**Kick-off: stepper motor in the NEMA 34 frame**

Builders of CNC routers and plasma tables need a motor that positions lead screws and racks without feedback. They fit several to each machine and expect any replacement to bolt straight on. We will make 50,000 a year.

**Performance**
- Two-phase stepper, 200 steps a turn.
- 8.5 N m holding torque with 5.6 A in both phases, held without time limit.
- 1,000 rpm lightly loaded, from the customers' 60 V two-phase drivers.
- A belt or pinion may put 290 N across the middle of the shaft end. Couplings may put 225 N along it, either way.

**What it mates with**
- Flange 86 mm square, with four 6.5 mm holes on a 69.6 mm square for M6 socket screws put in from behind.
- Pilot 73 mm h7, 2 mm high.
- Shaft 14 mm h6, reaching 32 mm from the flange, with a 5 x 5 x 25 mm key.

**Room and mass**
- No more than 130 mm behind the mounting face.
- Only the cable exit may stand more than 0.5 mm outside the flange's square, and that by 15 mm at most.
- No more than 5 kg with its cable.

**Environment and service**
- Dry workshop with coarse dust, IP30, up to 40 °C.
- Winding rise within the 80 K of insulation class B, in still air.
- 5 m of fixed cable. A pull on it must not reach the electrical joints. A damaged cable must be replaceable without opening the motor.

**Our shop**
We are a maker of small electric motors. Our winding machines lay wire through a needle 2.3 mm wide, and there is no labour for winding by hand.

**Design reasoning**

## What the shaft and the winding must stand

The bearings' middles are 96.5 mm apart, and the side load acts 23 mm ahead of the front one. The front bearing therefore carries 290 x 119.5 / 96.5 = 359 N and the rear one 69 N. Thrust is 225 N either way. The winding must hold full current indefinitely, so heat limits it as much as torque does.

## Getting 200 steps and 8.5 N m from an 86 mm square

1. **Hybrid principle.** A plain magnet rotor would need 100 poles for 200 two-phase steps. Round a 50 mm rotor each would be 1.6 mm wide, too fine to magnetise strongly. A hybrid gets the same steps from 50 iron teeth and a few simple magnets.

2. **Eight poles.** They stand 45° apart, which is 6.25 rotor tooth pitches. Neighbouring poles are thus a quarter pitch out of step, and moving the current from one phase to the other advances the rotor 1.8°. Each pole has six teeth at 7°, slightly under the rotor's 7.2°, to soften the detent torque.

3. **The stack is the housing.** A 3 mm tube round the stator would take 3 mm from a winding slot that is only 10 mm deep. I leave it out. 166 sheets of 0.5 mm M400-50A make an 83 mm stack, painted as the motor's outside. Its recessed corners leave 1 mm beside the M6 heads.

4. **Two magnets, four cores.** Each core is 16.5 mm long and faces about 48 x 1.2 x 16.5 = 950 mm² of stator tooth tips. A 47 x 17.4 mm ring magnet has 1,497 mm² of face to feed it. One magnet between two 33 mm cores would have to feed about 1,900 mm² from the same face. The two magnets lie with like poles facing, so the cores run north, south, south, north.

5. **Half a tooth from one sheet.** The tab in each rotor sheet's bore stands a quarter pitch from the teeth. Turning a core over shifts its teeth by half a pitch, so no second outline is needed.

6. **Winding.** Each coil has 25 turns of 1.0 mm copper, or 140 ampere-turns. The slot opens 3.3 mm to the bore for the 2.3 mm needle. Four coils in series make a phase of about 0.46 ohm, so both phases lose 2 x 5.6² x 0.46 = 29 W at cold resistance.

## Keeping a 0.1 mm gap open

7. **Gap.** The bore is 50 mm and the rotor 49.8 mm. Loose sheets cannot hold that, so the wound stator and the bonded rotor are each ground whole.

8. **Centring.** Each cover has a 49.98 mm spigot with 3 mm of land in the stator bore. Spigot and bearing seat are turned in one chucking, within 0.025 mm of each other. Locating on the outside of the stack would add the error between its outline and its bore.

9. **Bearings.** Two 6202 C3 bearings; the front one's 359 N is about a tenth of its static rating. Fixing both would squeeze them: over 96.5 mm and 75 K, a stainless shaft outgrows the iron by about 0.04 mm. So only the front one is fixed, between a shoulder and a circlip. The rear one slides, under 60 N from a wave washer.

10. **Shaft.** Stainless 303, because a magnetic shaft would join north and south cores and short the magnets. At the keyway, taken as an 11 mm round, bending is 25 MPa and torsion 33 MPa, together about 62 MPa. That is well below the steel's yield, about 240 MPa. The bending reverses every turn, so fatigue counts too: on the full 14 mm, with keyway notch factors of 2.1 in bending and 3 in torsion, it is 86 MPa, against a fatigue limit also near 240. The key bears 8,500 / 7 / (2 x 20) = 30 MPa.

11. **Clamping.** Four M4 x 110 screws at 2 N m give about 2.5 kN each. With friction of 0.15 at a 41 mm radius, 10 kN holds some 60 N m against the 8.5 N m reaction. The heads are 3.1 mm high and sit in notches 3.6 mm deep, below the mounting face.

## Bringing out a cable that can be changed

12. **Connections.** Loose leads between eight coils would be hand work. A ring-shaped FR4 board takes all sixteen coil ends and links them into two phases. Its tab reaches out through a notch in the rear cover, so the cable's four cores are soldered outside the winding room.

13. **Grip.** A moulded cover and a clamp squeeze the 6.8 mm jacket to 5.2 mm between staggered teeth. The clamp's foot bears on the end of the stack and takes the pull. A gland in the rear cover would lead the cable into the winding room, so changing it would mean opening the motor.

## How the pieces are made

- **Covers:** die-cast A380, with draft, and stock on the turned faces. Painted, with the seats left bare.
- **Sheets:** one progressive die, with the rotor blanked out of the stator's bore. Half-sheared pegs lock each sheet to the next. End sheets are pierced instead, so stacks end flat.
- **Shaft:** turned, knurled and milled; journals and shaft end ground between centres.
- **Insulators, insulating cup, spacers, cable cover, clamp:** moulded in PA6-GF30, with draft and no side cores.
- **Coils:** needle-wound in place, then varnished.
- **Board and label:** etched and routed FR4; die-cut polyester film.
- **Bought:** N38SH ring magnets, bearings, circlip, wave washer, shim, key, screws and cable.

## Order of assembly

1. Stamp and lock the stacks. Push an insulator into each end of the stator and wind the coils.
2. Set the board on its three pegs, which enter 1 mm before the coil ends. Solder and varnish.
3. Grind the stator bore, paint the outside and fit the cup.
4. Press cores and magnets onto the shaft and bond them. Grind, wash, and only then magnetise, so that no chips cling.
5. Fit the front bearing and circlip in their cover. Put on the spacers, then press on both bearings by their inner rings.
6. Guide the rotor into the bore between centres, because the magnets pull it sideways.
7. Add shim, wave washer and rear cover, then the tie screws crosswise.
8. Set the clamp, lay in and solder the cable, and screw on its cover. Fit key and label.

To change a cable, take off two screws and unsolder four cores. The motor stays shut.

## Check against the brief

- **200 steps:** met, 4 x 50.
- **8.5 N m at 5.6 A:** to be tested. I estimate 8.9 N m if the stack is 98% iron, but 8.3 if it is 97%, so stacking quality decides it. Magnets also lose about 0.1% of their flux per kelvin, so the torque must be worked out and tested hot. If it falls short, the stack must grow into the 14 mm of length still free.
- **1,000 rpm on 60 V:** to be tested. I estimate 1.8 N m left there.
- **290 N across the shaft:** shaft and bearing strength met. The air gap is to be tested: with every limit at its worst, hot and loaded, I estimate 0.02 mm left.
- **225 N along the shaft:** outward, the collar and front spacer carry it, with the wave washer's push, at (225 + 60) / 82 = 3.5 MPa; PA6-GF30 stands over 50, even hot. Inward, it relies on the front bearing's press fit and retaining compound, at 225 / (π x 15 x 11) = 0.43 MPa, after 0.1 mm of play. To be tested.
- **80 K rise:** to be tested. I estimate 75 K from the cold 29 W, but at 115 °C copper has 1.37 times the resistance. That makes about 40 W and, in proportion, 100 K: a miss. The winding must change first, to fewer turns of thicker wire in a longer stack. The PVC cable is good for 105 °C, so its temperature at the tab needs measuring too; if it is higher, the cable needs hotter-rated insulation.
- **IP30:** to be tested. There are no gaskets and no shaft seal; the shielded bearing closes the shaft hole.
- **Flange, pilot, shaft and key:** met: 86 mm square, 6.5 mm holes at 69.6 mm, pilot 73 h7 x 2, shaft 14 h6 x 32, key 5 x 5 x 25.
- **130 mm length:** met, 116 mm.
- **Outside the square:** met. The label stands out 0.1 mm and the cable exit about 13.1 mm.
- **5 kg:** met, about 4.1 to 4.2 kg with cable.
- **Cable length and replacement:** met. **Pull on the cable:** to be tested.
- **2.3 mm needle:** met, with 0.45 mm a side at the narrowest, in the 3.2 mm lane beside a coil's finish lead.
- **50,000 a year:** tooled for it; not costed.

One trade-off remains for the user. Without current, only about 0.3 N m of detent torque holds the shaft, so a vertical axis needs its own brake.

design.py (build123d, millimetres) builds the pieces and their assembly, and ends with product, the parts list, where each made piece names the folder of its shop programs. Its other words: bodies: what moves as one, the first standing still; joins: how the copies of a body hold; joints: a tree, each at 0 in the pose drawn; flexible: thin and springy; cables: drawn only; order: each copy with the way it comes from, and how far; show: about six seconds of the product at work; stands: false if it is held, hung or bolted down; mounted: what a wall, door or bench holds; yearly: how many are made in a year; spec: the ratings, loads, sizes and flows of such a product; drives: what moves each axis; tools: tool points with their payload; tolerances: datums, sizes and fits that matter, by piece. Part 1 of 2:

FILE: design.py
"""NEMA 34 two-phase hybrid stepper motor: 200 steps a turn, 8.5 N m at 5.6 A, 14 mm keyed shaft, 5 m cable.

Pieces are drawn about the motor's axis: z runs from the rear face to the shaft end, and y is up.
"""
import functools
import math

from build123d import *


# ---- Frame
FRAME = 86
FLAT_WIDTH = 57
RECESS_RADIUS = 7
EDGE_RADIUS = 4.5
REAR_LENGTH = 18
STACK_LENGTH = 83
FRONT_LENGTH = 15
TIE_AT = (25, 38.7)  # one tie screw; the others follow every 90 degrees
TIE_D = 4
TIE_CLEARANCE = 4.5
TIE_LENGTH = 110
TIE_THREAD_LENGTH = 10  # in the rear cover

# ---- NEMA 34 mounting face and DIN 6885 shaft end
MOUNT_PITCH = 69.6
MOUNT_HOLE = 6.5
EAR_THICKNESS = 8
EAR_RADIUS = 5
EAR_FILLET = 1  # leaves a flat seat for an M6 socket head
HEAD_NOTCH_WIDTH = 9
HEAD_NOTCH_DEPTH = 3.6
PILOT_D = 73  # h7
PILOT_HEIGHT = 2
SHAFT_D = 14  # h6
SHAFT_OUT = 32
KEY_WIDTH = 5
KEYWAY_WIDTH = KEY_WIDTH - 0.02  # P9
KEY_LENGTH = 25
KEY_DEPTH = 3
KEY_SETBACK = 2.5  # from the shaft's end

# ---- Laminations
SHEET = 0.5  # thinly coated, so that a stack is 98% iron
POLES = 8
BORE = 50  # H6
AIR_GAP = 0.1
STEM_WIDTH = 10
SLOT_INNER = 27.5  # axis to the backs of the pole shoes
SLOT_OUTER = 37.5  # axis to the yoke
SLOT_RADIUS = 1.5
SLOT_OPENING = 3.3
POLE_TEETH = 6
POLE_TOOTH_PITCH = 7  # degrees; under the rotor's, to soften the detent torque
ROTOR_TEETH = 50
TOOTH_WIDTH = 1.2
TOOTH_DEPTH = 1.3
TOOTH_FLANK = 16  # degrees
TOOTH_ROOT_RADIUS = 0.3
TOOTH_LEAD_IN = 0.3  # chamfer on the end sheets' teeth, where the rotor enters the bore
GROOVE_AT = 17.3  # two shallow grooves run along each flat
GROOVE_WIDTH = 2.6
GROOVE_DEPTH = 0.3
LOCK_D = 3  # half-sheared pegs that lock sheet to sheet; the die makes them 0.02 tight in their pits, drawn size for size
LOCK_HEIGHT = 0.25
STATOR_LOCK_R = 38.5
ROTOR_LOCK_R = 16
ROTOR_LOCKS = 4
INDEX_WIDTH, INDEX_R, INDEX_CORNER = 3, 7.75, 0.2  # the tab in a rotor sheet's bore; its tip passes over the journal
INDEX_TURN = 90 / ROTOR_TEETH  # teeth to tab, a quarter pitch: a core that is turned over stands half a tooth on

# ---- Rotor and bearings
CORE_LENGTH = 16.5
MAGNET_D = 47
MAGNET_THICKNESS = 4
MAGNET_BORE = 17.4
SEAT_D = 17
SEAT_GRIP = 0.04  # over the cores' bore; the straight knurl on it is drawn smooth
SEAT_LEAD_IN = 1.8  # length of the cone that leads the cores onto it
INDEX_GROOVE_WIDTH, INDEX_GROOVE_R = INDEX_WIDTH + 0.02, INDEX_R - 0.1  # along the seat, for the cores' tabs
COLLAR_D = 18.5
COLLAR_WIDTH = 2.5
SPACER_D = 20.5  # bears on the inner ring only
SPACER_LENGTH = 4.5
SPACER_PLAY = 0.2
BEARING_BORE = 15  # 6202
BEARING_D = 35  # 6202
JOURNAL_D = BEARING_BORE + 0.005  # k5: a C3 bearing keeps about 11 um of clearance cold and 7 hot
HOUSING_D = BEARING_D + 0.01  # H6
BALL_D, BALL_CIRCLE = 6, 25.5
BEARING_WIDTH = 11
BEARING_SPLIT = 21.4  # between the two rings
WAVE_OD, WAVE_ID, WAVE_SHEET = 34.6, 29, 0.4
WAVE_HEIGHT = 1.7  # 3 when free: 60 N
SHIM_OD, SHIM_ID, SHIM_THICKNESS = 34.8, 25, 0.5  # DIN 988, mid-tolerance; one of 0.1 to 1 is picked to set the wave washer's height
CIRCLIP_THICKNESS, CIRCLIP_BACK, CIRCLIP_LUG, CIRCLIP_HOLE, CIRCLIP_GAP = 1.5, 3.4, 5.4, 2.5, 6.8  # DIN 472 35 x 1.5
CIRCLIP_GROOVE_D, CIRCLIP_GROOVE_WIDTH = 37, 1.6  # DIN 472; it locks the front bearing, so a push gives the wave washer 0.1 more
LEAD_IN = 0.5  # chamfer on bores, spigots and shaft steps
UNDERCUT_WIDTH, UNDERCUT_DEPTH = 0.8, 0.2  # run-out grooves at the shaft's shoulders
CENTRE_D = 3  # centre holes

# ---- Die-cast covers
DRAFT = 1  # degrees, outside
CORE_DRAFT = 2  # degrees, inside
STOCK = 0.4  # on faces that are turned
COVER_WALL = 3
REAR_EDGE_RADIUS = 0.8
ROOM = 39.1  # axis to the flats of the winding room
ROOM_CORNER = 3
ROOM_FILLET = 0.8
SPIGOT_D = BORE - 0.02  # centres the cover in the stator's bore
SPIGOT_LENGTH = 3.5  # 3 of it is land, on six sheets
SPIGOT_RUN_OUT = 0.5  # it is turned on past the rim, so its root needs no undercut
BOSS_POCKETS = 8
BOSS_POCKET_R, BOSS_POCKET_WIDTH, BOSS_POCKET_ARC, BOSS_POCKET_DEPTH = 21.4, 3.6, 26, 11.5
LOBE_CORE_D = 3.8  # cored holes that thin the corners
RELIEF_D, RELIEF_DEPTH = 29, 0.6  # keeps the floor off the bearing's inner ring
SHAFT_HOLE = 20.5  # lets the press's tube bear on the front bearing's inner ring
PASSAGE_WIDTH = 14  # notch for the board's tab, at the cast rim
PASSAGE_FLOOR = 4.5

# ---- Insulators, coils, board and cup
LINER = 0.85
LINER_PLAY = 0.1
LINER_DRAFT = 0.5  # degrees
LINER_LENGTH = STACK_LENGTH / 2 - 0.2
LINER_OPENING = 4.4
FENCE_HEIGHT = 8.2  # the walls that keep the end turns
FENCE_OUTER = (36.3, 37.8)  # axis to the outer wall's faces
FENCE_INNER = (26.5, 28.4)  # axis to the inner flanges' faces
SADDLE_WIDTH, SADDLE_HEIGHT = STEM_WIDTH + 1, 0.5  # crown under the end turns
PEG_D, PEG_HEIGHT, PEG_LEAD_IN = 1.4, 3.4, 0.3  # they take the board 1 before the coil ends do
PEG_ANGLES = (45, 180, 315)  # uneven, so that the board goes on one way only
WIRE_D = 1
ENAMEL = 0.022  # drawn as one with the copper
WIRE_PITCH = 1.06
WIRE_BEND = 1.6  # first layer
LAYER_TURNS = (6, 5, 5, 5, 4)  # 25 turns; neighbouring coils leave a lane of 3.5 in the slot for the 2.3 needle
LAST_LAYER_SKIP = 2 * WIRE_PITCH  # the last layer begins so much nearer the yoke, where the slot is wide enough for it
WIRE_SLOT_X, WIRE_SLOT_DEPTH = 27.3, 4  # two slots in each inner flange pinch the coil's ends, right up to the board
END_BEND, END_JOG = 1.5, 60  # radius of the bends that lead the ends there, and the start's angle
END_RUN_IN = 0.2  # the finish runs straight so far before it rises in its slot
WIRE_PROUD = 0.8  # coil ends beyond the board
BOARD_THICKNESS = 1.6
BOARD_OUTER, BOARD_BORE = 37.3, 52.4
COIL_HOLE, CORE_HOLE, VIA_HOLE = 1.4, 1.2, 1.5
INNER_LANE, OUTER_LANE = 31, 34  # radii of the board's tracks
TAB_WIDTH, TAB_REACH, TAB_RADIUS = 12, 53.1, 1.5  # it carries the cores' pads out into the cable cover, clear of the winding
CORE_PAD_PITCH = 3
CUP_WALL = 0.9
CUP_PLAY, CUP_END_PLAY = 0.2, 0.3
CUP_BORE, CUP_LIP = 53, 2.6

# ---- Cable cover, cable and label
HOOD_WIDTH, HOOD_LENGTH, HOOD_HEIGHT = 30.6, 21.7, 13
HOOD_TOP_WIDTH = 13.2
HOOD_SKIRT = 2.3
HOOD_BLEND = 2.5  # between skirt and sloping side
HOOD_BACK = 6.2  # height of the upright rear face
HOOD_SLOPE = 7.2  # length of the rear slope
HOOD_SETBACK = 1  # from the rear face
HOOD_EDGE = 0.4
HOOD_WALL = 1.5
HOOD_SCREW_AT = (9.4, 12.2)
HOOD_SCREW_D, HOOD_SCREW_LENGTH, HOOD_SCREW_CLEARANCE = 2.5, 8, 2.9
HOOD_POCKET_WIDTH, HOOD_POCKET_FLOOR = 5.4, 4.2
HOOD_RELIEF = 3.3  # cored from each side, under the screw pockets
HOOD_RIB = (1.2, 4.6, 1.5)  # thickness, length and depth of the two ribs that enter the notch
HOOD_RIB_PLAY = 0.35  # a side, where the drafted notch is narrowest
CABLE_D = 6.8
CABLE_HOLE = CABLE_D + 0.2  # half in the cable cover and half in the clamp
CABLE_HEIGHT = 6.8  # above the cable cover's base
CORE_D, STRAND_D = 1.7, 0.9  # 20 AWG, over its insulation and stripped
CLAMP_WIDTH, CLAMP_HEIGHT, CLAMP_FROM = 12.8, 5, 15  # the lower jaw; it begins so far from the cable cover's rear
CLAMP_FOOT = 2.5  # reaches into the notch and takes the cable's pull to the stack's end
CLAMP_PLAY = 0.25
CLAMP_DRAFT = 4  # degrees; it leads the cable cover on
GRIP_FROM, GRIP_PITCH, GRIP_TEETH = 16, 2.1, 2  # teeth on each jaw; the clamp's stand between the cable cover's
GRIP_ROOT, GRIP_TIP, GRIP_BITE = 1.1, 0.5, 0.8  # the cover screws squeeze the jacket from 6.8 to 5.2
LABEL_LENGTH, LABEL_HEIGHT, LABEL_THICKNESS, LABEL_RADIUS = 40, 30.5, 0.1, 1.5
LABEL_AT = 61  # its middle, from the rear face

# ---- Fits that keep the air gap even
SEAT_BAND = 0.016  # 35 H6
SPIGOT_COAXIAL = 0.025  # to the bearing seat, which is cut in the same chucking
PILOT_COAXIAL = 0.05  # to the bearing seat

# ---- Sizes that follow from those above
POLE_ANGLE = 360 / POLES
ROTOR_D = BORE - 2 * AIR_GAP
STATOR_SHEETS = round(STACK_LENGTH / SHEET)
CORE_SHEETS = round(CORE_LENGTH / SHEET)
STACK_END = REAR_LENGTH + STACK_LENGTH
FLANGE_Z = STACK_END + FRONT_LENGTH
NECK_LENGTH = FRONT_LENGTH - EAR_THICKNESS
MAGNET_STACK = 2 * CORE_LENGTH + MAGNET_THICKNESS
ROTOR_Z = REAR_LENGTH + STACK_LENGTH / 2 - MAGNET_STACK
ROTOR_END = ROTOR_Z + 2 * MAGNET_STACK
REAR_BEARING_Z = ROTOR_Z - SPACER_LENGTH - BEARING_WIDTH
FRONT_BEARING_Z = ROTOR_END + COLLAR_WIDTH + SPACER_LENGTH
REAR_SEAT_Z = REAR_BEARING_Z - WAVE_HEIGHT - SHIM_THICKNESS
FRONT_SEAT_DEPTH = FRONT_BEARING_Z + BEARING_WIDTH - STACK_END
CIRCLIP_GROOVE_Z = FRONT_BEARING_Z - CIRCLIP_GROOVE_WIDTH
SHAFT_END = FLANGE_Z + SHAFT_OUT
JOURNAL_END = FRONT_BEARING_Z + BEARING_WIDTH + LEAD_IN
KEY_Z = SHAFT_END - KEY_SETBACK - KEY_LENGTH / 2
BOARD_Z = REAR_LENGTH - FENCE_HEIGHT
PEG_R = sum(FENCE_INNER) / 2
CUP_HEIGHT = REAR_LENGTH - COVER_WALL - CUP_END_PLAY
UP = (Align.CENTER, Align.CENTER, Align.MIN)


def tan(degrees):
    return math.tan(math.radians(degrees))


def turned(point, degrees):
    """A point of the cross-section, turned about the axis."""
    v = Vector(*point).rotate(Axis.Z, degrees)
    return v.X, v.Y


TIE_HOLES = [turned(TIE_AT, a) for a in range(0, 360, 90)]
MOUNT_HOLES = [turned((MOUNT_PITCH / 2, MOUNT_PITCH / 2), a) for a in range(0, 360, 90)]
SPARE_HOLES = [(-x, y) for x, y in TIE_HOLES]
CORE_PLACES = [(-1, -1), (-1, 1), (1, 1), (1, -1)]  # A+, A-, B-, B+, round the cable's middle
CORE_PADS = [(x * CORE_PAD_PITCH / 2, FRAME / 2 + CABLE_HEIGHT + y * CORE_PAD_PITCH / 2) for x, y in CORE_PLACES]
LINER_INSIDE = LINER_PLAY + LINER + LINER_LENGTH * tan(LINER_DRAFT)  # iron to the liner's face, at mid-stack
# The cable cover lies on the rear cover's drafted top; here in the rear cover's coordinates.
HOOD_SEAT = Plane((0, FRAME / 2 - (REAR_LENGTH + STOCK - HOOD_SETBACK) * tan(DRAFT), HOOD_SETBACK), x_dir=(-1, 0, 0), z_dir=(0, 1, -tan(DRAFT)))
HOOD_SCREWS = [(side * HOOD_SCREW_AT[0], HOOD_SCREW_AT[1]) for side in (-1, 1)]


# ---------------------------------------------------------------- Outlines
def frame_outline(grow=0.0):
    """The square with its four recessed corners."""
    with BuildSketch() as outline:
        Rectangle(FRAME + 2 * grow, FLAT_WIDTH + 2 * grow)
        Rectangle(FLAT_WIDTH + 2 * grow, FRAME + 2 * grow)
        fillet(outline.vertices().sort_by_distance((0, 0, 0))[:4], RECESS_RADIUS - grow)
        fillet(outline.vertices().sort_by_distance((0, 0, 0))[-8:], EDGE_RADIUS + grow)
    return outline.sketch


def octagon(flats, corner=0.0):
    """An octagon with a side behind each pole; flats is the distance from the axis."""
    with BuildSketch() as outline:
        RegularPolygon(flats, POLES, major_radius=False, rotation=POLE_ANGLE / 2)
        if corner:
            fillet(outline.vertices(), corner)
    return outline.sketch


def slots(inset=0.0):
    """The eight winding slots, inset from the iron."""
    with BuildSketch() as outline:
        RegularPolygon(SLOT_OUTER - inset, POLES, major_radius=False, rotation=POLE_ANGLE / 2)
        RegularPolygon(SLOT_INNER + inset, POLES, major_radius=False, mode=Mode.SUBTRACT)
        with PolarLocations(SLOT_OUTER, POLES):
            Rectangle(SLOT_OUTER, STEM_WIDTH + 2 * inset, mode=Mode.SUBTRACT)
        fillet(outline.vertices(), SLOT_RADIUS - inset)
    return outline.sketch


def tooth_gap_corners(radius, pitch, way, beyond=SHEET):
    """One gap between teeth whose tips lie on that radius, on the x axis; way is 1 if it is cut outward, -1 if inward. Its mouth lies beyond the tips."""
    half = (radius * math.radians(pitch) - TOOTH_WIDTH) / 2
    mouth = [radius - way * beyond, half + beyond * tan(TOOTH_FLANK)]
    root = [radius + way * TOOTH_DEPTH, half - TOOTH_DEPTH * tan(TOOTH_FLANK)]
    return [(mouth[0], -way * mouth[1]), (root[0], -way * root[1]), (root[0], way * root[1]), (mouth[0], way * mouth[1])][::way]


def tooth_gap(radius, pitch, way):
    with BuildSketch() as gap:
        Polygon(*tooth_gap_corners(radius, pitch, way)[::way], align=None)
        fillet(gap.vertices().group_by(Axis.X)[-1 if way > 0 else 0], TOOTH_ROOT_RADIUS)
    return gap.sketch


POLE_GAP_ANGLES = [pole * POLE_ANGLE + (k + 1 - POLE_TEETH / 2) * POLE_TOOTH_PITCH for pole in range(POLES) for k in range(POLE_TEETH - 1)]
ROTOR_GAP_ANGLES = [INDEX_TURN + k * 360 / ROTOR_TEETH for k in range(ROTOR_TEETH)]
STATOR_LOCKS_AT = [turned((STATOR_LOCK_R, 0), k * POLE_ANGLE) for k in range(POLES)]
ROTOR_LOCKS_AT = [turned((ROTOR_LOCK_R, 0), k * 360 / ROTOR_LOCKS) for k in range(ROTOR_LOCKS)]


@functools.cache
def stator_outline():
    with BuildSketch() as sheet:
        add(frame_outline())
        with PolarLocations(FRAME / 2 - GROOVE_DEPTH, 4):
            with Locations((0, -GROOVE_AT), (0, GROOVE_AT)):
                Polygon((0, -GROOVE_WIDTH / 2 + GROOVE_DEPTH), (2 * GROOVE_DEPTH, -GROOVE_WIDTH / 2 - GROOVE_DEPTH),
                        (2 * GROOVE_DEPTH, GROOVE_WIDTH / 2 + GROOVE_DEPTH), (0, GROOVE_WIDTH / 2 - GROOVE_DEPTH), align=None, mode=Mode.SUBTRACT)
        Circle(BORE / 2, mode=Mode.SUBTRACT)
        add(slots(), mode=Mode.SUBTRACT)
        with PolarLocations(SLOT_INNER, POLES, POLE_ANGLE / 2):
            Rectangle(2 * SLOT_OPENING, SLOT_OPENING, mode=Mode.SUBTRACT)
        with Locations(*[Rot(0, 0, a) for a in POLE_GAP_ANGLES]):
            add(tooth_gap(BORE / 2, POLE_TOOTH_PITCH, 1), mode=Mode.SUBTRACT)
        with Locations(*TIE_HOLES, *SPARE_HOLES):  # eight holes, so that the stack goes in either way round
            Circle(TIE_CLEARANCE / 2, mode=Mode.SUBTRACT)
    return sheet.sketch


@functools.cache
def rotor_outline():
    with BuildSketch() as sheet:
        Circle(ROTOR_D / 2)
        Circle(SEAT_D / 2, mode=Mode.SUBTRACT)
        with Locations((0, INDEX_R)):  # index tab
            RectangleRounded(INDEX_WIDTH, INDEX_WIDTH, INDEX_CORNER, align=(Align.CENTER, Align.MIN))
        with Locations(*[Rot(0, 0, a) for a in ROTOR_GAP_ANGLES]):
            add(tooth_gap(ROTOR_D / 2, 360 / ROTOR_TEETH, -1), mode=Mode.SUBTRACT)
    return sheet.sketch


# ---------------------------------------------------------------- Laminations
def lamination(outline, locks, pegs):
    """One sheet. Its half-sheared pegs sit in the pits of the next; the sheet that ends a stack is pierced instead."""
    with BuildPart() as sheet:
        extrude(outline, SHEET, dir=(0, 0, 1))
        with Locations(*locks):
            Cylinder(LOCK_D / 2, LOCK_HEIGHT if pegs else SHEET, align=UP, mode=Mode.SUBTRACT)
            if pegs:
                with Locations((0, 0, SHEET)):
                    Cylinder(LOCK_D / 2, LOCK_HEIGHT, align=UP)
    return sheet.part


def end_lamination(outline, locks, tips, way):
    """The sheet that ends a stack, with a lead-in on the tips of its teeth; way is 1 in a bore and -1 on a rotor."""
    with BuildPart() as sheet:
        add(lamination(outline, locks, pegs=False))
        with BuildSketch(Plane.XZ):
            Polygon((tips + way * TOOTH_LEAD_IN, SHEET), (tips - way * SHEET, SHEET), (tips - way * SHEET, -TOOTH_LEAD_IN), align=None)
        revolve(axis=Axis.Z, mode=Mode.SUBTRACT)
    return sheet.part


def make_stator_lamination():
    return lamination(stator_outline(), STATOR_LOCKS_AT, pegs=True)


def make_stator_end_lamination():
    return end_lamination(stator_outline(), STATOR_LOCKS_AT, BORE / 2, 1)


def make_rotor_lamination():
    return lamination(rotor_outline(), ROTOR_LOCKS_AT, pegs=True)


def make_rotor_end_lamination():
    return end_lamination(rotor_outline(), ROTOR_LOCKS_AT, ROTOR_D / 2, -1)


# ---------------------------------------------------------------- Covers
def winding_room(depth):
    """What the die's core takes out of a cover: the room for the end turns, round the bearing boss. The rim is z = 0, and +z goes in."""
    with BuildPart() as room:
        with BuildSketch(Plane.XY.offset(-STOCK)):
            add(octagon(ROOM, ROOM_CORNER))
        extrude(amount=depth + STOCK, taper=CORE_DRAFT)
        with Locations((0, 0, -STOCK)):
            foot = SPIGOT_D / 2 + STOCK
            Cone(foot, foot + (depth + STOCK) * tan(CORE_DRAFT), depth + STOCK, align=UP, mode=Mode.SUBTRACT)
        fillet(room.faces().sort_by(Axis.Z)[-1].edges(), ROOM_FILLET)
        with Locations(*[(x, y, -STOCK) for x, y in TIE_HOLES + SPARE_HOLES]):
            Cone(LOBE_CORE_D / 2, LOBE_CORE_D / 2 - (depth - 2) * tan(CORE_DRAFT), depth - 2, align=UP)
        fillet(room.edges(Select.LAST).group_by(Axis.Z)[-1], ROOM_FILLET)
    return room.part


def raw_spigot():
    """The boss's end as cast, where it stands out of the rim."""
    foot, height = SPIGOT_D / 2 + STOCK, SPIGOT_LENGTH
    with BuildPart() as spigot:
        with Locations((0, 0, -STOCK - height)):
            Cone(foot - height * tan(CORE_DRAFT), foot, height, align=UP)
    return spigot.part


def boss_cores(seat):
    """The cored bearing bore, with its relief, and the pockets that thin the boss."""
    top = -SPIGOT_LENGTH - STOCK
    mouth, floor = BEARING_D / 2 - STOCK * 0.75, seat - STOCK
    with BuildPart() as cores:
        with BuildSketch(Plane.XZ) as section:
            Polygon((0, top), (mouth, top), (mouth - (floor - top) * tan(CORE_DRAFT), floor), (RELIEF_D / 2, floor),
                    (RELIEF_D / 2 - RELIEF_DEPTH - STOCK, seat + RELIEF_DEPTH), (0, seat + RELIEF_DEPTH), align=None)
            fillet(section.vertices().sort_by(Axis.X)[-2], ROOM_FILLET)
        revolve(axis=Axis.Z)
        with BuildSketch(Plane.XY.offset(top)):
            for k in range(BOSS_POCKETS):
                SlotArc(Edge.make_circle(BOSS_POCKET_R, Plane.XY, (k + 0.5) * POLE_ANGLE - BOSS_POCKET_ARC / 2, (k + 0.5) * POLE_ANGLE + BOSS_POCKET_ARC / 2), BOSS_POCKET_WIDTH)
        extrude(amount=BOSS_POCKET_DEPTH, dir=(0, 0, 1), taper=CORE_DRAFT + 1)
        fillet(cores.edges().filter_by_position(Axis.Z, top + BOSS_POCKET_DEPTH - 0.1, top + BOSS_POCKET_DEPTH + 0.1).filter_by(Plane.XY), ROOM_FILLET)
    return cores.part


def turned_inside(seat):
    """What one chucking takes off a cover: rim, spigot, bearing bore and its shoulder."""
    spigot, bore, top = SPIGOT_D / 2, HOUSING_D / 2, -SPIGOT_LENGTH
    with BuildPart() as chips:
        with BuildSketch(Plane.XZ):
            Polygon((0, top - 1), (FRAME, top - 1), (FRAME, 0), (spigot + 2, 0), (spigot + 2, SPIGOT_RUN_OUT),
                    (spigot, SPIGOT_RUN_OUT), (spigot, top + LEAD_IN), (spigot - LEAD_IN, top),
                    (bore + LEAD_IN, top), (bore, top + LEAD_IN), (bore, seat), (0, seat), align=None)
        revolve(axis=Axis.Z)
    return chips.part


REAR_RIM = Location((0, 0, REAR_LENGTH), (0, 180, 0))  # the rear cover's rim, looking in
REAR_SEAT_DEPTH = REAR_LENGTH - REAR_SEAT_Z


def rear_skin():
    with BuildPart() as skin:
        with BuildSketch(Plane(REAR_RIM).offset(-STOCK)):
            add(frame_outline())
        extrude(amount=REAR_LENGTH + STOCK, taper=DRAFT)
        fillet(skin.faces().sort_by(Axis.Z)[0].edges(), REAR_EDGE_RADIUS)
    return skin.part


def core_passage():
    """The notch in the rear cover's top wall."""
    depth = REAR_LENGTH + STOCK - PASSAGE_FLOOR
    with BuildPart() as notch:
        with BuildSketch(Plane.XZ.offset(-ROOM + 2)) as outline:
            with Locations((0, REAR_LENGTH + STOCK)):
                Trapezoid(PASSAGE_WIDTH, depth, 90 - CORE_DRAFT, align=(Align.CENTER, Align.MIN), rotation=180)
            fillet(outline.vertices().group_by(Axis.Y)[0], ROOM_FILLET)
        extrude(amount=-(FRAME / 2 - ROOM + 4))
    return notch.part


@functools.cache
def rear_casting():
    with BuildPart() as casting:
        add(rear_skin())
        with Locations(REAR_RIM):
            add(raw_spigot())
            add(winding_room(REAR_LENGTH - COVER_WALL), mode=Mode.SUBTRACT)
            add(boss_cores(REAR_SEAT_DEPTH), mode=Mode.SUBTRACT)
        add(core_passage(), mode=Mode.SUBTRACT)
    return casting.part


def make_rear_cover():
    with BuildPart() as cover:
        add(rear_casting())
        with Locations(REAR_RIM):
            add(turned_inside(REAR_SEAT_DEPTH), mode=Mode.SUBTRACT)
        with Locations(*[Location((x, y, 0), (180, 0, 0)) for x, y in TIE_HOLES]):  # M4, right through
            CounterSinkHole(TIE_D / 2, TIE_CLEARANCE / 2, REAR_LENGTH, 90)
        with Locations(*[(x, y, TIE_THREAD_LENGTH) for x, y in TIE_HOLES]):
            Cylinder(TIE_CLEARANCE / 2, REAR_LENGTH - TIE_THREAD_LENGTH, align=UP, mode=Mode.SUBTRACT)
        with Locations(*[HOOD_SEAT.location * Pos(x, y) for x, y in HOOD_SCREWS]):  # M2.5 for the cable cover
            Hole(HOOD_SCREW_D / 2, FRAME / 2 - ROOM + 1)
    return cover.part


def front_skin():
    """Flange and neck, drafted both ways from the back of the ears."""
    parting = Plane.XY.offset(NECK_LENGTH)
    with BuildPart() as envelope:
        with BuildSketch(parting) as square:
            RectangleRounded(FRAME, FRAME, EAR_RADIUS)
        extrude(amount=EAR_THICKNESS + STOCK, taper=DRAFT)
        extrude(-square.sketch.face(), NECK_LENGTH + STOCK, taper=DRAFT)
    with BuildPart() as skin:
        with BuildSketch(parting):
            Rectangle(FRAME + 10, FRAME + 10)
        extrude(amount=FRONT_LENGTH)
        neck = frame_outline(grow=0.1).face().moved(parting.location)
        extrude(-neck, NECK_LENGTH + STOCK, taper=DRAFT)
        fillet(skin.faces().filter_by(Plane.XY).sort_by(Axis.Z)[1].inner_wires()[0].edges(), EAR_FILLET)
        add(envelope.part, mode=Mode.INTERSECT)
        with Locations((0, 0, FRONT_LENGTH + STOCK)):
            Cone(PILOT_D / 2 + STOCK, PILOT_D / 2 + STOCK - PILOT_HEIGHT * tan(CORE_DRAFT), PILOT_HEIGHT, align=UP)
        fillet(skin.faces().filter_by(Plane.XY).sort_by(Axis.Z)[-2].inner_wires()[0].edges(), ROOM_FILLET)
        with BuildSketch(Plane.XY.offset(FRONT_LENGTH + STOCK), mode=Mode.PRIVATE) as notches:  # for the tie screws' heads
            with Locations(*[Rot(0, 0, a) for a in range(0, 360, 90)]):
                with Locations((TIE_AT[0], TIE_AT[1] + HEAD_NOTCH_WIDTH / 2)):
                    SlotCenterToCenter(HEAD_NOTCH_WIDTH, HEAD_NOTCH_WIDTH, rotation=90)
        for notch in notches.sketch.faces():
            extrude(-notch, HEAD_NOTCH_DEPTH + STOCK, taper=CORE_DRAFT, mode=Mode.SUBTRACT)
    return skin.part


def ear_cores():
    """The mounting holes as cast, to be drilled out."""
    mouth = MOUNT_HOLE / 2 - STOCK
    with BuildPart() as cores:
        with Locations(*[(x, y, NECK_LENGTH) for x, y in MOUNT_HOLES]):
            Cone(mouth - EAR_THICKNESS * tan(CORE_DRAFT), mouth, EAR_THICKNESS + STOCK, align=UP)
    return cores.part


@functools.cache
def front_casting():
    with BuildPart() as casting:
        add(front_skin())
        add(raw_spigot())
        add(winding_room(FRONT_LENGTH - COVER_WALL), mode=Mode.SUBTRACT)
        add(boss_cores(FRONT_SEAT_DEPTH), mode=Mode.SUBTRACT)
        add(ear_cores(), mode=Mode.SUBTRACT)
    return casting.part


def make_front_cover():
    pilot, top = PILOT_D / 2, FRONT_LENGTH + PILOT_HEIGHT
    with BuildPart() as cover:
        add(front_casting())
        add(turned_inside(FRONT_SEAT_DEPTH), mode=Mode.SUBTRACT)
        with BuildSketch(Plane.XZ):  # NEMA 34 face and pilot
            Polygon((0, top), (pilot - LEAD_IN, top), (pilot, top - LEAD_IN), (pilot, FRONT_LENGTH), (FRAME, FRONT_LENGTH), (FRAME, top + 1), (0, top + 1), align=None)
        revolve(axis=Axis.Z, mode=Mode.SUBTRACT)
        with Locations((0, 0, CIRCLIP_GROOVE_Z - STACK_END)):
            Cylinder(CIRCLIP_GROOVE_D / 2, CIRCLIP_GROOVE_WIDTH, align=UP, mode=Mode.SUBTRACT)
        Hole(SHAFT_HOLE / 2)
        with Locations(*MOUNT_HOLES):
            Hole(MOUNT_HOLE / 2)
        with Locations(*TIE_HOLES):
            Hole(TIE_CLEARANCE / 2)
    return cover.part


# ---------------------------------------------------------------- Shaft and spacer
COLLAR_END = ROTOR_END + COLLAR_WIDTH
SHAFT_UNDERCUTS = [ROTOR_Z - SEAT_LEAD_IN - UNDERCUT_WIDTH, COLLAR_END]  # where each begins
# One flank of the index groove, as (half width, z): its mouth flares, and it runs out through the collar.
INDEX_FLANK = [(INDEX_GROOVE_WIDTH / 2 + LEAD_IN, ROTOR_Z - SEAT_LEAD_IN), (INDEX_GROOVE_WIDTH / 2, ROTOR_Z), (INDEX_GROOVE_WIDTH / 2, COLLAR_END)]


def shaft_profile(stock=0.0):
    """Radius and z along the shaft; stock is left on the three diameters that are ground."""
    journal, seat, collar, end = JOURNAL_D / 2 + stock, (SEAT_D + SEAT_GRIP) / 2, COLLAR_D / 2, SHAFT_D / 2 + stock
    lead = LEAD_IN + stock
    return [(journal - lead, REAR_BEARING_Z), (journal, REAR_BEARING_Z + lead), (journal, ROTOR_Z - SEAT_LEAD_IN), (seat, ROTOR_Z),
            (seat, ROTOR_END), (collar, ROTOR_END), (collar, COLLAR_END), (journal, COLLAR_END), (journal, JOURNAL_END),
            (end, JOURNAL_END + 2 * LEAD_IN), (end, SHAFT_END - lead), (end - lead, SHAFT_END)]


def make_shaft():
    centre = CENTRE_D / 2
    with BuildPart() as shaft:
        with BuildSketch(Plane.XZ):
            Polygon((0, REAR_BEARING_Z + centre / tan(30)), (centre, REAR_BEARING_Z), *shaft_profile(),
                    (centre, SHAFT_END), (0, SHAFT_END - centre / tan(30)), align=None)
            with Locations(*[(JOURNAL_D / 2 - UNDERCUT_DEPTH, z) for z in SHAFT_UNDERCUTS]):
                Rectangle(2 * UNDERCUT_DEPTH, UNDERCUT_WIDTH, align=Align.MIN, mode=Mode.SUBTRACT)
        revolve(axis=Axis.Z)
        with BuildSketch(Plane.XZ.offset(-SHAFT_D / 2)):  # DIN 6885 keyway
            with Locations((0, KEY_Z)):
                SlotOverall(KEY_LENGTH, KEYWAY_WIDTH, rotation=90)
        extrude(amount=KEY_DEPTH, mode=Mode.SUBTRACT)
        with BuildSketch(Plane.XZ.offset(-INDEX_GROOVE_R)):  # index groove, in line with the keyway
            Polygon(*INDEX_FLANK, *[(-x, z) for x, z in INDEX_FLANK[::-1]], align=None)
        extrude(amount=COLLAR_D, dir=(0, 1, 0), mode=Mode.SUBTRACT)
    return shaft.part


def make_spacer():
    """The countersink at its wide end clears the cone before the cores' seat."""
    bore, taper = (BEARING_BORE + SPACER_PLAY) / 2, SPACER_LENGTH * tan(DRAFT)
    with BuildPart() as spacer:
        with BuildSketch(Plane.XZ):
            Polygon(((SEAT_D + SPACER_PLAY) / 2 + taper, 0), (SPACER_D / 2, 0), (SPACER_D / 2 - taper, SPACER_LENGTH), (bore, SPACER_LENGTH), (bore + taper, SEAT_LEAD_IN), align=None)
        revolve(axis=Axis.Z)
    return spacer.part


# ---------------------------------------------------------------- Winding
WIRE_CLEAR = LINER_INSIDE + WIRE_PITCH / 2  # iron to the middle of the first layer
WIRE_TIP = FENCE_HEIGHT + BOARD_THICKNESS + WIRE_PROUD
WIRE_SLOTS = [(WIRE_SLOT_X, side * (STEM_WIDTH / 2 + WIRE_CLEAR)) for side in (1, -1)]  # the start's and the finish's, on the pole on the x axis


def wire_slot():
    """A slot for a coil's end, about the wire. It opens toward the coil with a lead-in, and its draft makes it pinch."""
    half = WIRE_D / 2 + ENAMEL
    with BuildPart() as slot:
        with BuildSketch(Plane.XY.offset(FENCE_HEIGHT), mode=Mode.PRIVATE) as mouth:
            Circle(half)
            Polygon((0, -half), (half / 2, -half), (3 * half, -half - LEAD_IN), (3 * half, half + LEAD_IN), (half / 2, half), (0, half), align=None)
        extrude(-mouth.sketch.face(), WIRE_SLOT_DEPTH, taper=LINER_DRAFT)
    return slot.part


def slot_plugs():
    """The liners' outsides, which taper into the slots."""
    with BuildPart() as plugs:
        for slot in slots(LINER_PLAY).faces():
            extrude(-slot, LINER_LENGTH, taper=LINER_DRAFT)
    return plugs.part


def make_insulator():
    """z = 0 lies on the stack's end; the liners point to -z."""
    above = FENCE_HEIGHT + 1
    through = above + LINER_LENGTH + 1
    with BuildPart() as fences:
        extrude(octagon(FENCE_OUTER[1], ROOM_CORNER - 1), FENCE_HEIGHT, taper=CORE_DRAFT)
        extrude(-octagon(FENCE_OUTER[0] + FENCE_HEIGHT * tan(LINER_DRAFT)).face().moved(Pos(0, 0, FENCE_HEIGHT)), FENCE_HEIGHT - LINER, taper=LINER_DRAFT, mode=Mode.SUBTRACT)
        extrude(octagon(FENCE_INNER[1]), FENCE_HEIGHT, taper=DRAFT)
    with BuildPart() as insulator:
        add(fences.part)
        for k in range(POLES):  # crowned saddles
            with BuildSketch(Plane.YZ.rotated((0, 0, k * POLE_ANGLE)).offset(PEG_R)):
                with BuildLine():
                    crown = SagittaArc((-SADDLE_WIDTH / 2, LINER), (SADDLE_WIDTH / 2, LINER), SADDLE_HEIGHT)
                    Line(crown @ 1, crown @ 0)
                make_face()
            extrude(amount=SLOT_OUTER - LINER - PEG_R)
        add(slot_plugs())
        Cone(FENCE_INNER[0], FENCE_INNER[0] + FENCE_HEIGHT * tan(DRAFT), FENCE_HEIGHT, align=UP, mode=Mode.SUBTRACT)
        with BuildSketch(Plane.XY.offset(above), mode=Mode.PRIVATE) as rooms:  # slots and their openings, for the winding needle
            add(slots(LINER_PLAY + LINER - above * tan(LINER_DRAFT)))
        with BuildSketch(Plane.XY.offset(above), mode=Mode.PRIVATE) as openings:
            with PolarLocations(SLOT_INNER, POLES, POLE_ANGLE / 2):
                Rectangle(2 * LINER_OPENING, LINER_OPENING)
        for face in rooms.sketch.faces() + openings.sketch.faces():
            extrude(-face, through, taper=LINER_DRAFT, mode=Mode.SUBTRACT)
        with PolarLocations(0, POLES):
            with Locations(*WIRE_SLOTS):
                add(wire_slot(), mode=Mode.SUBTRACT)
        with Locations(*[(*turned((PEG_R, 0), a), FENCE_HEIGHT) for a in PEG_ANGLES]):
            Cone(PEG_D / 2, PEG_D / 2 - PEG_HEIGHT * tan(DRAFT), PEG_HEIGHT, align=UP)
        chamfer(insulator.edges().group_by(Axis.Z)[-1], PEG_LEAD_IN)
    return insulator.part


COIL_START, COIL_HEADING, COIL_TOWARD = (*WIRE_SLOTS[0], -WIRE_TIP), (0, 0, 1), (1, 0, 0)


def coil_steps():
    """The wire's way round the pole on the x axis, as (straight, twist, bend angle, bend radius, pitch); z = 0 is the stack's rear end.

    It leaves its slot next to the pole shoe; the first layer runs out to the yoke, the second back, and so on.
    The last ends at the yoke, and the finish runs back beside it and over to the other slot.
    """
    rise = LINER + SADDLE_HEIGHT + WIRE_D / 2 + ENAMEL - WIRE_BEND
    along, across = STACK_LENGTH + 2 * rise, 2 * (COIL_START[1] - WIRE_BEND)
    depth = (len(LAYER_TURNS) - 1) * WIRE_PITCH  # first layer to last
    crown = rise + WIRE_BEND + depth
    upright = WIRE_TIP - crown - END_BEND
    first = SLOT_OUTER - WIRE_CLEAR - LAYER_TURNS[0] * WIRE_PITCH  # x of the first turn
    last = first + (sum((-1) ** layer * turns for layer, turns in enumerate(LAYER_TURNS)) - 1) * WIRE_PITCH + LAST_LAYER_SKIP
    sine, cosine = math.sin(math.radians(END_JOG)), math.cos(math.radians(END_JOG))
    slant = (first - WIRE_SLOT_X - 2 * END_BEND * (1 - cosine)) / sine
    entry = crown + END_BEND - 2 * END_BEND * sine - slant * cosine  # where the start has come into line with the first turn
    steps = [(upright, 0, END_JOG, END_BEND, 0), (slant, 180, END_JOG, END_BEND, 0)]
    for layer, turns in enumerate(LAYER_TURNS):
        bend, pitch = WIRE_BEND + layer * WIRE_PITCH, (-1) ** layer * WIRE_PITCH
        turn = [(along, 0, 90, bend, pitch), (across, 0, 90, bend, pitch)]
        climb = (along + WIRE_PITCH, 0, 90, bend - WIRE_PITCH, pitch) if layer else (along + entry - rise, 90, 90, bend, pitch)
        winding = [climb, *(turn * 2 * turns)[1:]]
        if layer == len(LAYER_TURNS) - 1:  # the wire crosses the front end at a slant
            span = across + 2 * bend - WIRE_PITCH
            skew, more = math.degrees(math.atan2(LAST_LAYER_SKIP, span)), math.hypot(LAST_LAYER_SKIP, span) - span
            winding[:3] = [(along + WIRE_PITCH, skew, 90, bend - WIRE_PITCH, 0), (across + more, 0, 90, bend, 0), (along, skew, 90, bend, pitch)]
        steps += winding
    return steps[:-2] + [(along + crown - END_BEND - rise, -90, 90, END_BEND, 0), (last - WIRE_SLOT_X - 4 * END_BEND - END_RUN_IN, 90, 90, END_BEND, 0),
                         (depth - 2 * END_BEND, 180, 90, END_BEND, 0), (END_RUN_IN, -90, 90, END_BEND, 0), (upright, 0, 0, 0, 0)]


def coil_path():
    here, heading, toward, edges = Vector(COIL_START), Vector(COIL_HEADING), Vector(COIL_TOWARD), []
    for straight, twist, angle, bend, pitch in coil_steps():
        edges.append(Edge.make_line(here, here + heading * straight))
        here += heading * straight
        if angle:
            toward = toward.rotate(Axis((0, 0, 0), heading), twist)
            pivot = Axis((0, 0, 0), heading.cross(toward))
            onward, inward = heading.rotate(pivot, angle), toward.rotate(pivot, angle)
            end = here + (toward - inward) * bend + pivot.direction * pitch * angle / 360
            handle = 4 / 3 * tan(angle / 4) * bend  # of the arc's Bezier curve
            edges.append(Edge.make_bezier(here, here + heading * handle, end - onward * handle, end))
            here, heading, toward = end, onward, inward
    return Wire(edges)


def make_coil():
    with BuildPart() as coil:
        with BuildSketch(Plane(COIL_START)):
            Circle(WIRE_D / 2 + ENAMEL)
        sweep(path=coil_path())
    return coil.part


def board_outline():
    """Seen from the rear, which is the board's top."""
    with BuildSketch() as outline:
        add(octagon(BOARD_OUTER, ROOM_CORNER))
        Rectangle(TAB_WIDTH, TAB_REACH, align=(Align.CENTER, Align.MIN))
        fillet(outline.vertices().filter_by_position(Axis.X, -TAB_WIDTH / 2 - 0.1, TAB_WIDTH / 2 + 0.1), TAB_RADIUS)
        Circle(BOARD_BORE / 2, mode=Mode.SUBTRACT)
        with Locations(*[Rot(0, 0, a) for a in PEG_ANGLES]):
            with Locations((PEG_R - PEG_D, 0)):
                SlotCenterToCenter(2 * PEG_D, PEG_D + 0.2, mode=Mode.SUBTRACT)
    return outline.sketch


COIL_PADS = [[turned(slot, k * POLE_ANGLE) for slot in WIRE_SLOTS] for k in range(POLES)]
VIA_AT = tuple(Vector(COIL_PADS[0][0]).normalized() * OUTER_LANE)[:2]  # where a link dives under the inner lane


def make_connection_board():
    with BuildPart() as board:
        extrude(board_outline(), BOARD_THICKNESS, dir=(0, 0, 1))
        with Locations(*[pad for pair in COIL_PADS for pad in pair]):
            Hole(COIL_HOLE / 2)
        with Locations(*CORE_PADS):
            Hole(CORE_HOLE / 2)
        with Locations(VIA_AT):
            Hole(VIA_HOLE / 2)
    return board.part


def cup_skin(inset=0.0):
    """The cup's outside, or with an inset its inside; the rim is z = 0, and the floor lies toward +z."""
    with BuildPart() as skin:
        extrude(octagon(ROOM - CUP_PLAY - inset, ROOM_CORNER - inset), CUP_HEIGHT - inset, taper=CORE_DRAFT)
        fillet(skin.faces().sort_by(Axis.Z)[-1].edges(), 1.5 * CUP_WALL - inset)
    return skin.part


def make_insulating_cup():
    bore, foot = CUP_BORE / 2, CUP_HEIGHT - CUP_LIP
    with BuildPart() as cup:
        add(cup_skin())
        add(cup_skin(CUP_WALL), mode=Mode.SUBTRACT)
        with Locations((0, 0, foot)):  # inner lip
            Cone(bore + CUP_WALL, bore + CUP_WALL + CUP_LIP * tan(CORE_DRAFT), CUP_LIP - CUP_WALL / 2, align=UP)
            Cone(bore, bore + CUP_LIP * tan(DRAFT), CUP_LIP, align=UP, mode=Mode.SUBTRACT)
        with BuildSketch(Plane.XZ.offset(-ROOM + 2)) as notch:  # way out for the board's tab
            Trapezoid(TAB_WIDTH + 2 * (TAB_RADIUS + CUP_PLAY), REAR_LENGTH - PASSAGE_FLOOR, 90 - CORE_DRAFT, align=(Align.CENTER, Align.MIN))
            fillet(notch.vertices().group_by(Axis.Y)[-1], ROOM_FILLET)
        extrude(amount=-3, mode=Mode.SUBTRACT)
    return cup.part


# ---------------------------------------------------------------- Cable cover, clamp and label
def hood_skin(inset=0.0):
    """The cable cover's outside, or with an inset its inside. z = 0 is its base, y = 0 its rear, and the cable leaves toward +y."""
    half, top, lean = HOOD_WIDTH / 2, HOOD_TOP_WIDTH / 2, tan(CORE_DRAFT)
    with BuildSketch(Plane.XZ.offset(1)) as end_view:
        Polygon((-half - 5 * lean, -5), (half + 5 * lean, -5), (half - HOOD_SKIRT * lean, HOOD_SKIRT), (top, HOOD_HEIGHT), (-top, HOOD_HEIGHT), (-half + HOOD_SKIRT * lean, HOOD_SKIRT), align=None)
        offset(amount=-inset, kind=Kind.INTERSECTION)
        fillet(end_view.vertices().group_by(Axis.Y)[1], HOOD_BLEND - inset)
    with BuildSketch(Plane.YZ) as side_view:
        Polygon((-5 * lean, -5), (HOOD_LENGTH + 5 * lean, -5), (HOOD_LENGTH - HOOD_HEIGHT * lean, HOOD_HEIGHT), (HOOD_SLOPE, HOOD_HEIGHT), (HOOD_BACK * lean, HOOD_BACK), align=None)
        offset(amount=-inset, kind=Kind.INTERSECTION)
    with BuildPart() as skin:
        extrude(end_view.sketch, HOOD_LENGTH + 2, dir=(0, 1, 0))
        extrude(side_view.sketch, HOOD_WIDTH, both=True, mode=Mode.INTERSECT)
        split(bisect_by=Plane.XY)
        smooth = skin.edges().filter_by(Axis.Y).filter_by_position(Axis.Z, 0, HOOD_BACK)
        fillet(skin.edges() - smooth - skin.faces().sort_by(Axis.Z)[0].edges(), HOOD_EDGE)
    return skin.part


def hood_pockets(grow=0.0):
    """The two screw pockets, open to the sides; grown, the walls round them."""
    floor = 0 if grow else HOOD_POCKET_FLOOR
    width = HOOD_POCKET_WIDTH + 2 * grow
    with BuildPart() as pockets:
        for x, y in HOOD_SCREWS:
            with BuildSketch(Plane.XY.offset(HOOD_HEIGHT), mode=Mode.PRIVATE) as mouth:
                with Locations((x * 1.5, y)):
                    SlotCenterToCenter(abs(x), width + 2 * (HOOD_HEIGHT - HOOD_POCKET_FLOOR) * tan(DRAFT))
            extrude(-mouth.sketch.face(), HOOD_HEIGHT - floor, taper=DRAFT)
    return pockets.part


def hood_room():
    """The hollow under the cable cover, less its bosses."""
    with BuildPart() as bosses:
        add(hood_pockets(0.8 * HOOD_WALL))
        with BuildSketch():
            with Locations(*[(math.copysign(HOOD_WIDTH / 2, x), y) for x, y in HOOD_SCREWS]):
                Rectangle(2 * HOOD_RELIEF, HOOD_LENGTH)
        extrude(amount=HOOD_POCKET_FLOOR - HOOD_WALL, taper=CORE_DRAFT, mode=Mode.SUBTRACT)
    with BuildPart() as room:
        add(hood_skin(HOOD_WALL))
        add(bosses.part, mode=Mode.SUBTRACT)
    return room.part


def hood_ribs():
    """They locate the cable cover in the rear cover's notch."""
    thickness, length, depth = HOOD_RIB
    height = HOOD_HEIGHT - HOOD_WALL / 2 + depth
    narrowest = PASSAGE_WIDTH / 2 - (REAR_LENGTH + STOCK - HOOD_SETBACK - HOOD_SCREW_AT[1] + length / 2) * tan(CORE_DRAFT)
    with BuildPart() as ribs:
        for x, y in HOOD_SCREWS:
            with BuildSketch(Plane.XY.offset(height - depth), mode=Mode.PRIVATE) as root:
                with Locations((math.copysign(narrowest - HOOD_RIB_PLAY - thickness / 2, x), y)):
                    Rectangle(thickness + 2 * height * tan(LINER_DRAFT), length)
            extrude(-root.sketch.face(), height, taper=LINER_DRAFT)
        chamfer(ribs.edges().group_by(Axis.Z)[0].filter_by(Axis.Y).sort_by(Axis.X)[::3], LEAD_IN)
    return ribs.part


OPENING_WIDTH = CABLE_HOLE + 2 * CABLE_HEIGHT * tan(CLAMP_DRAFT)  # the cable's opening in the front wall, at the base


def grip_teeth(first, root, tip):
    """A jaw's teeth across the cable, from the height of their roots to that of their tips."""
    with BuildPart() as teeth:
        for k in range(GRIP_TEETH):
            for z, width, length in ((root, GRIP_ROOT, CABLE_D), (tip, GRIP_TIP, CABLE_D - GRIP_ROOT + GRIP_TIP)):
                with BuildSketch(Plane.XY.offset(z)):
                    with Locations((0, first + k * GRIP_PITCH)):
                        Rectangle(length, width)
            loft()
    return teeth.part


def make_cable_cover():
    with BuildPart() as hood:
        add(hood_skin())
        add(hood_room(), mode=Mode.SUBTRACT)
        add(hood_ribs())
        add(hood_pockets(), mode=Mode.SUBTRACT)
        with Locations(*HOOD_SCREWS):
            Cone(HOOD_SCREW_CLEARANCE / 2 + HOOD_POCKET_FLOOR * tan(DRAFT), HOOD_SCREW_CLEARANCE / 2, HOOD_POCKET_FLOOR, align=UP, mode=Mode.SUBTRACT)
        with BuildSketch(Plane.XZ.offset(-HOOD_LENGTH)) as opening:  # open to the base, so the cable needs no threading
            Trapezoid(OPENING_WIDTH, CABLE_HEIGHT + CABLE_HOLE / 2, 90 - CLAMP_DRAFT, align=(Align.CENTER, Align.MIN))
            fillet(opening.vertices().group_by(Axis.Y)[-1], CABLE_D / 2)
        extrude(amount=2 * HOOD_WALL, mode=Mode.SUBTRACT)
        mouth = hood.edges(Select.LAST).filter_by_position(Axis.Y, HOOD_LENGTH - HOOD_WALL / 2, HOOD_LENGTH).filter_by_position(Axis.X, -OPENING_WIDTH / 2, OPENING_WIDTH / 2)
        fillet(mouth.filter_by_position(Axis.Z, 1, CABLE_HEIGHT + CABLE_HOLE), LEAD_IN)
        add(grip_teeth(GRIP_FROM, HOOD_HEIGHT - HOOD_WALL, CABLE_HEIGHT + CABLE_D / 2 - GRIP_BITE))
    return hood.part


def make_cable_clamp():
    """The lower jaw, in the cable cover's coordinates: it lies on the stack, and its tongue closes the front wall under the cable."""
    start, bed = (Align.CENTER, Align.MIN), CABLE_HEIGHT - CABLE_HOLE / 2
    with BuildPart() as clamp:
        with BuildSketch():
            with Locations((0, CLAMP_FROM)):
                Rectangle(CLAMP_WIDTH, HOOD_LENGTH - HOOD_WALL - CLAMP_PLAY - CLAMP_FROM, align=start)
                Rectangle(OPENING_WIDTH - 2 * CLAMP_PLAY, HOOD_LENGTH - CLAMP_FROM, align=start)
        extrude(amount=CLAMP_HEIGHT, taper=CLAMP_DRAFT)
        with BuildSketch(Plane.YZ):  # the cable's bed, which flares where the cable leaves
            Polygon((0, CABLE_HEIGHT), (0, bed), (HOOD_LENGTH - 2 * LEAD_IN, bed), (HOOD_LENGTH, bed - LEAD_IN / 2), (HOOD_LENGTH, CABLE_HEIGHT), align=None)
        revolve(axis=Axis((0, 0, CABLE_HEIGHT), (0, 1, 0)), mode=Mode.SUBTRACT)
        add(grip_teeth(GRIP_FROM + GRIP_PITCH / 2, bed - 0.2, CABLE_HEIGHT - CABLE_D / 2 + GRIP_BITE))
        with BuildSketch(mode=Mode.PRIVATE) as foot:
            with Locations((0, CLAMP_FROM)):
                Rectangle(CLAMP_WIDTH, REAR_LENGTH - HOOD_SETBACK - CLAMP_FROM - CLAMP_PLAY / 2, align=start)
        extrude(-foot.sketch.face(), CLAMP_FOOT, taper=CLAMP_DRAFT)
        chamfer(clamp.edges().group_by(Axis.Z)[0], LEAD_IN / 2)
    return clamp.part

def make_label():
    with BuildPart() as label:
        with BuildSketch():
            RectangleRounded(LABEL_LENGTH, LABEL_HEIGHT, LABEL_RADIUS)
        extrude(amount=LABEL_THICKNESS)
    return label.part


# ---------------------------------------------------------------- Bought parts
def ring(outer, inner, height, edge=0.0):
    with BuildPart() as part:
        with BuildSketch():
            Circle(outer / 2)
            Circle(inner / 2, mode=Mode.SUBTRACT)
        extrude(amount=height)
        if edge:
            chamfer(part.edges().filter_by(GeomType.CIRCLE), edge)
    return part.part


def make_bearing_inner_ring():
    with BuildPart() as part:
        add(ring(BEARING_SPLIT, BEARING_BORE, BEARING_WIDTH, 0.3))
        with Locations((0, 0, BEARING_WIDTH / 2)):  # raceway
            Torus(BALL_CIRCLE / 2, BALL_D / 2 + 0.03, mode=Mode.SUBTRACT)
    return part.part


def make_bearing_outer_ring():
    """With its shields, and the track of its balls as a ring."""
    with BuildPart() as part:
        add(ring(BEARING_D, BEARING_SPLIT + 0.5, BEARING_WIDTH, 0.3))
        with Locations((0, 0, BEARING_WIDTH / 2)):
            Torus(BALL_CIRCLE / 2, BALL_D / 2)
    return part.part


def make_magnet():
    return ring(MAGNET_D, MAGNET_BORE, MAGNET_THICKNESS, 0.3)


def make_shim():
    return ring(SHIM_OD, SHIM_ID, SHIM_THICKNESS)


def make_wave_washer():
    wave, turns = (WAVE_HEIGHT - WAVE_SHEET) / 2, [math.radians(a) for a in range(0, 360, 10)]
    rims = [Edge.make_spline([(d / 2 * math.cos(a), d / 2 * math.sin(a), wave + wave * math.cos(3 * a)) for a in turns], periodic=True) for d in (WAVE_ID, WAVE_OD)]
    with BuildPart() as washer:
        extrude(Face.make_surface_from_curves(*rims), WAVE_SHEET, dir=(0, 0, 1))
    return washer.part


def make_key():
    with BuildPart() as key:
        with BuildSketch():
            SlotOverall(KEY_LENGTH, KEY_WIDTH)
        extrude(amount=KEY_WIDTH)
        chamfer(key.faces().filter_by(Plane.XY).edges(), 0.3)
    return key.part


def shank(d, length):
    with BuildPart() as part:
        Cylinder(d / 2, length, align=(Align.CENTER, Align.CENTER, Align.MAX))
        chamfer(part.edges().sort_by(Axis.Z)[0], 0.12 * d)
    return part.part


def make_tie_screw():
    """Pan head with a cross recess, to the sizes of ISO 7045."""
    head, height = 2 * TIE_D, 3.1
    with BuildPart() as screw:
        Cylinder(head / 2, height, align=UP)
        fillet(screw.edges().sort_by(Axis.Z)[-1], 1.8)
        with BuildSketch(Plane.XZ) as recess:
            Polygon((-2.2, height), (-0.6, 0.8), (0.6, 0.8), (2.2, height), align=None)
        wing = extrude(amount=0.45, both=True, mode=Mode.SUBTRACT)
        add(wing, rotation=(0, 0, 90), mode=Mode.SUBTRACT)
        add(shank(TIE_D, TIE_LENGTH))
    return screw.part


def make_cover_screw():
    """ISO 4762 socket head."""
    with BuildPart() as screw:
        Cylinder(4.5 / 2, HOOD_SCREW_D, align=UP)
        chamfer(screw.edges().sort_by(Axis.Z)[-1], 0.25)
        with BuildSketch(Plane.XY.offset(HOOD_SCREW_D)):
            RegularPolygon(1, 6, major_radius=False)
        extrude(amount=-1.4, mode=Mode.SUBTRACT)
        add(shank(HOOD_SCREW_D, HOOD_SCREW_LENGTH))
    return screw.part


def make_circlip():
    """DIN 472, sprung into its groove; the gap is at -y."""
    outer = CIRCLIP_GROOVE_D / 2
    reach, across = outer - CIRCLIP_LUG + CIRCLIP_HOLE, CIRCLIP_GAP / 2 + CIRCLIP_HOLE  # a plier hole from the middle of the ring, and of the gap
    turn = math.asin(across / reach)
    with BuildPart() as circlip:
        with BuildSketch() as flat:
            Circle(outer + CIRCLIP_BACK)
            with Locations((0, -0.2 * CIRCLIP_BACK)):  # the ring thins toward its lugs
                Circle(outer - 0.8 * CIRCLIP_BACK, mode=Mode.SUBTRACT)
            with Locations(Rot(0, 0, math.degrees(turn))):
                with Locations((-CIRCLIP_GAP / 4, -outer)):
                    Rectangle(2 * CIRCLIP_HOLE + CIRCLIP_GAP / 2, 2 * CIRCLIP_LUG)
            mirror(about=Plane.YZ)
            Circle(outer, mode=Mode.INTERSECT)
            Rectangle(CIRCLIP_GAP, 2 * outer, align=(Align.CENTER, Align.MAX), mode=Mode.SUBTRACT)
            fillet(flat.vertices(), 0.2 * CIRCLIP_BACK)
            with Locations(*[(side * across, -reach * math.cos(turn)) for side in (-1, 1)]):
                Circle(CIRCLIP_HOLE / 2, mode=Mode.SUBTRACT)
        extrude(amount=CIRCLIP_THICKNESS)
    return circlip.part


# ---------------------------------------------------------------- Assembly
MOTOR = Plane((0, 0, FRAME / 2), x_dir=(-1, 0, 0), z_dir=(0, 1, 0)).location  # lying on a flat, the shaft toward +y
HOOD = MOTOR * HOOD_SEAT.location
MAGNETS_Z = [ROTOR_Z + CORE_LENGTH + k * MAGNET_STACK for k in range(2)]


def on_axis(z, turn=0.0):
    return MOTOR * Location((0, 0, z), (0, 0, turn))


def facing_rear(z):
    return MOTOR * Location((0, 0, z), (0, 180, 0))


# The magnets' like poles face each other, so the cores run north, south, south, north.
# The north ones go on turned over; with all tabs in the shaft's groove, that sets them half a tooth from the south ones.
CORES = [facing_rear(MAGNETS_Z[0]), on_axis(MAGNETS_Z[0] + MAGNET_THICKNESS), on_axis(ROTOR_Z + MAGNET_STACK), facing_rear(ROTOR_END)]

if __name__ == "__main__":
    stator_sheet, rotor_sheet, rotor_end_sheet = make_stator_lamination(), make_rotor_lamination(), make_rotor_end_lamination()
    insulator, coil, magnet, spacer = make_insulator(), make_coil(), make_magnet(), make_spacer()
    inner_ring, outer_ring, tie_screw, cover_screw = make_bearing_inner_ring(), make_bearing_outer_ring(), make_tie_screw(), make_cover_screw()
    assembly = Compound(children=[
        on_axis(0) * make_rear_cover(),  # Rear cover-1
        on_axis(STACK_END) * make_front_cover(),  # Front cover-1
        *[on_axis(REAR_LENGTH + k * SHEET) * stator_sheet for k in range(STATOR_SHEETS - 1)],  # Stator lamination
        on_axis(STACK_END - SHEET) * make_stator_end_lamination(),  # Stator end lamination-1
        facing_rear(REAR_LENGTH) * insulator,  # Insulator-1
        on_axis(STACK_END) * insulator,  # Insulator-2
        *[on_axis(REAR_LENGTH, k * POLE_ANGLE) * coil for k in range(POLES)],  # Coil
        facing_rear(BOARD_Z) * make_connection_board(),  # Connection board-1
        facing_rear(REAR_LENGTH) * make_insulating_cup(),  # Insulating cup-1
        on_axis(0) * make_shaft(),  # Shaft-1
        *[core * Pos(0, 0, k * SHEET) * rotor_sheet for core in CORES for k in range(CORE_SHEETS - 1)],  # Rotor lamination
        *[core * Pos(0, 0, CORE_LENGTH - SHEET) * rotor_end_sheet for core in CORES],  # Rotor end lamination
        *[on_axis(z) * magnet for z in MAGNETS_Z],  # Magnet
        facing_rear(ROTOR_Z) * spacer,  # Spacer-1
        facing_rear(FRONT_BEARING_Z) * spacer,  # Spacer-2
        *[on_axis(z) * inner_ring for z in (REAR_BEARING_Z, FRONT_BEARING_Z)],  # Bearing inner ring
        *[on_axis(z) * outer_ring for z in (REAR_BEARING_Z, FRONT_BEARING_Z)],  # Bearing outer ring
        on_axis(CIRCLIP_GROOVE_Z) * make_circlip(),  # Circlip-1
        on_axis(REAR_SEAT_Z) * make_shim(),  # Shim-1
        on_axis(REAR_SEAT_Z + SHIM_THICKNESS) * make_wave_washer(),  # Wave washer-1
        MOTOR * Plane((0, SHAFT_D / 2 - KEY_DEPTH, KEY_Z), x_dir=(0, 0, 1), z_dir=(0, 1, 0)).location * make_key(),  # Key-1
        *[MOTOR * Pos(x, y, FLANGE_Z - HEAD_NOTCH_DEPTH) * tie_screw for x, y in TIE_HOLES],  # Tie screw
        HOOD * make_cable_cover(),  # Cable cover-1
        *[HOOD * Pos(x, y, HOOD_POCKET_FLOOR) * cover_screw for x, y in HOOD_SCREWS],  # Cover screw
        HOOD * make_cable_clamp(),  # Cable clamp-1
        Plane.YZ.offset(FRAME / 2).location * Pos(LABEL_AT, FRAME / 2) * make_label(),  # Label-1
    ])


# ---------------------------------------------------------------- Cable
HANK = Plane((102, 81, 0), x_dir=(0.91, 0.42, 0), z_dir=(0, 0, 1))  # the middle of the hank's near end, on the table
HANK_RADIUS, HANK_LENGTH = 21, 150
LOOP_ENDS = (11, 4, 2, -3, -3)  # how far each loop's near end stands back, from the bottom up
HANK_LOOPS = len(LOOP_ENDS)
WRAP_FROM, WRAP_TURNS = 58, 11  # the last two metres are wound round the hank
TAIL_AT = (WRAP_FROM + WRAP_TURNS * (CABLE_D + 0.1), -110, CABLE_D / 2)
JACKET_END = 13.5  # inside the cable cover, behind the jaws
CORE_COLOURS = ["red", "green", "blue", "yellow"]  # A+, A-, B-, B+


def way_point(place, at, heading):
    """A point of a cable and its heading there, given in that place's coordinates."""
    start = (place * Pos(*at)).position
    return ["stator", list(start), list(((place * Pos(Vector(*at) + Vector(*heading))).position - start).normalized())]
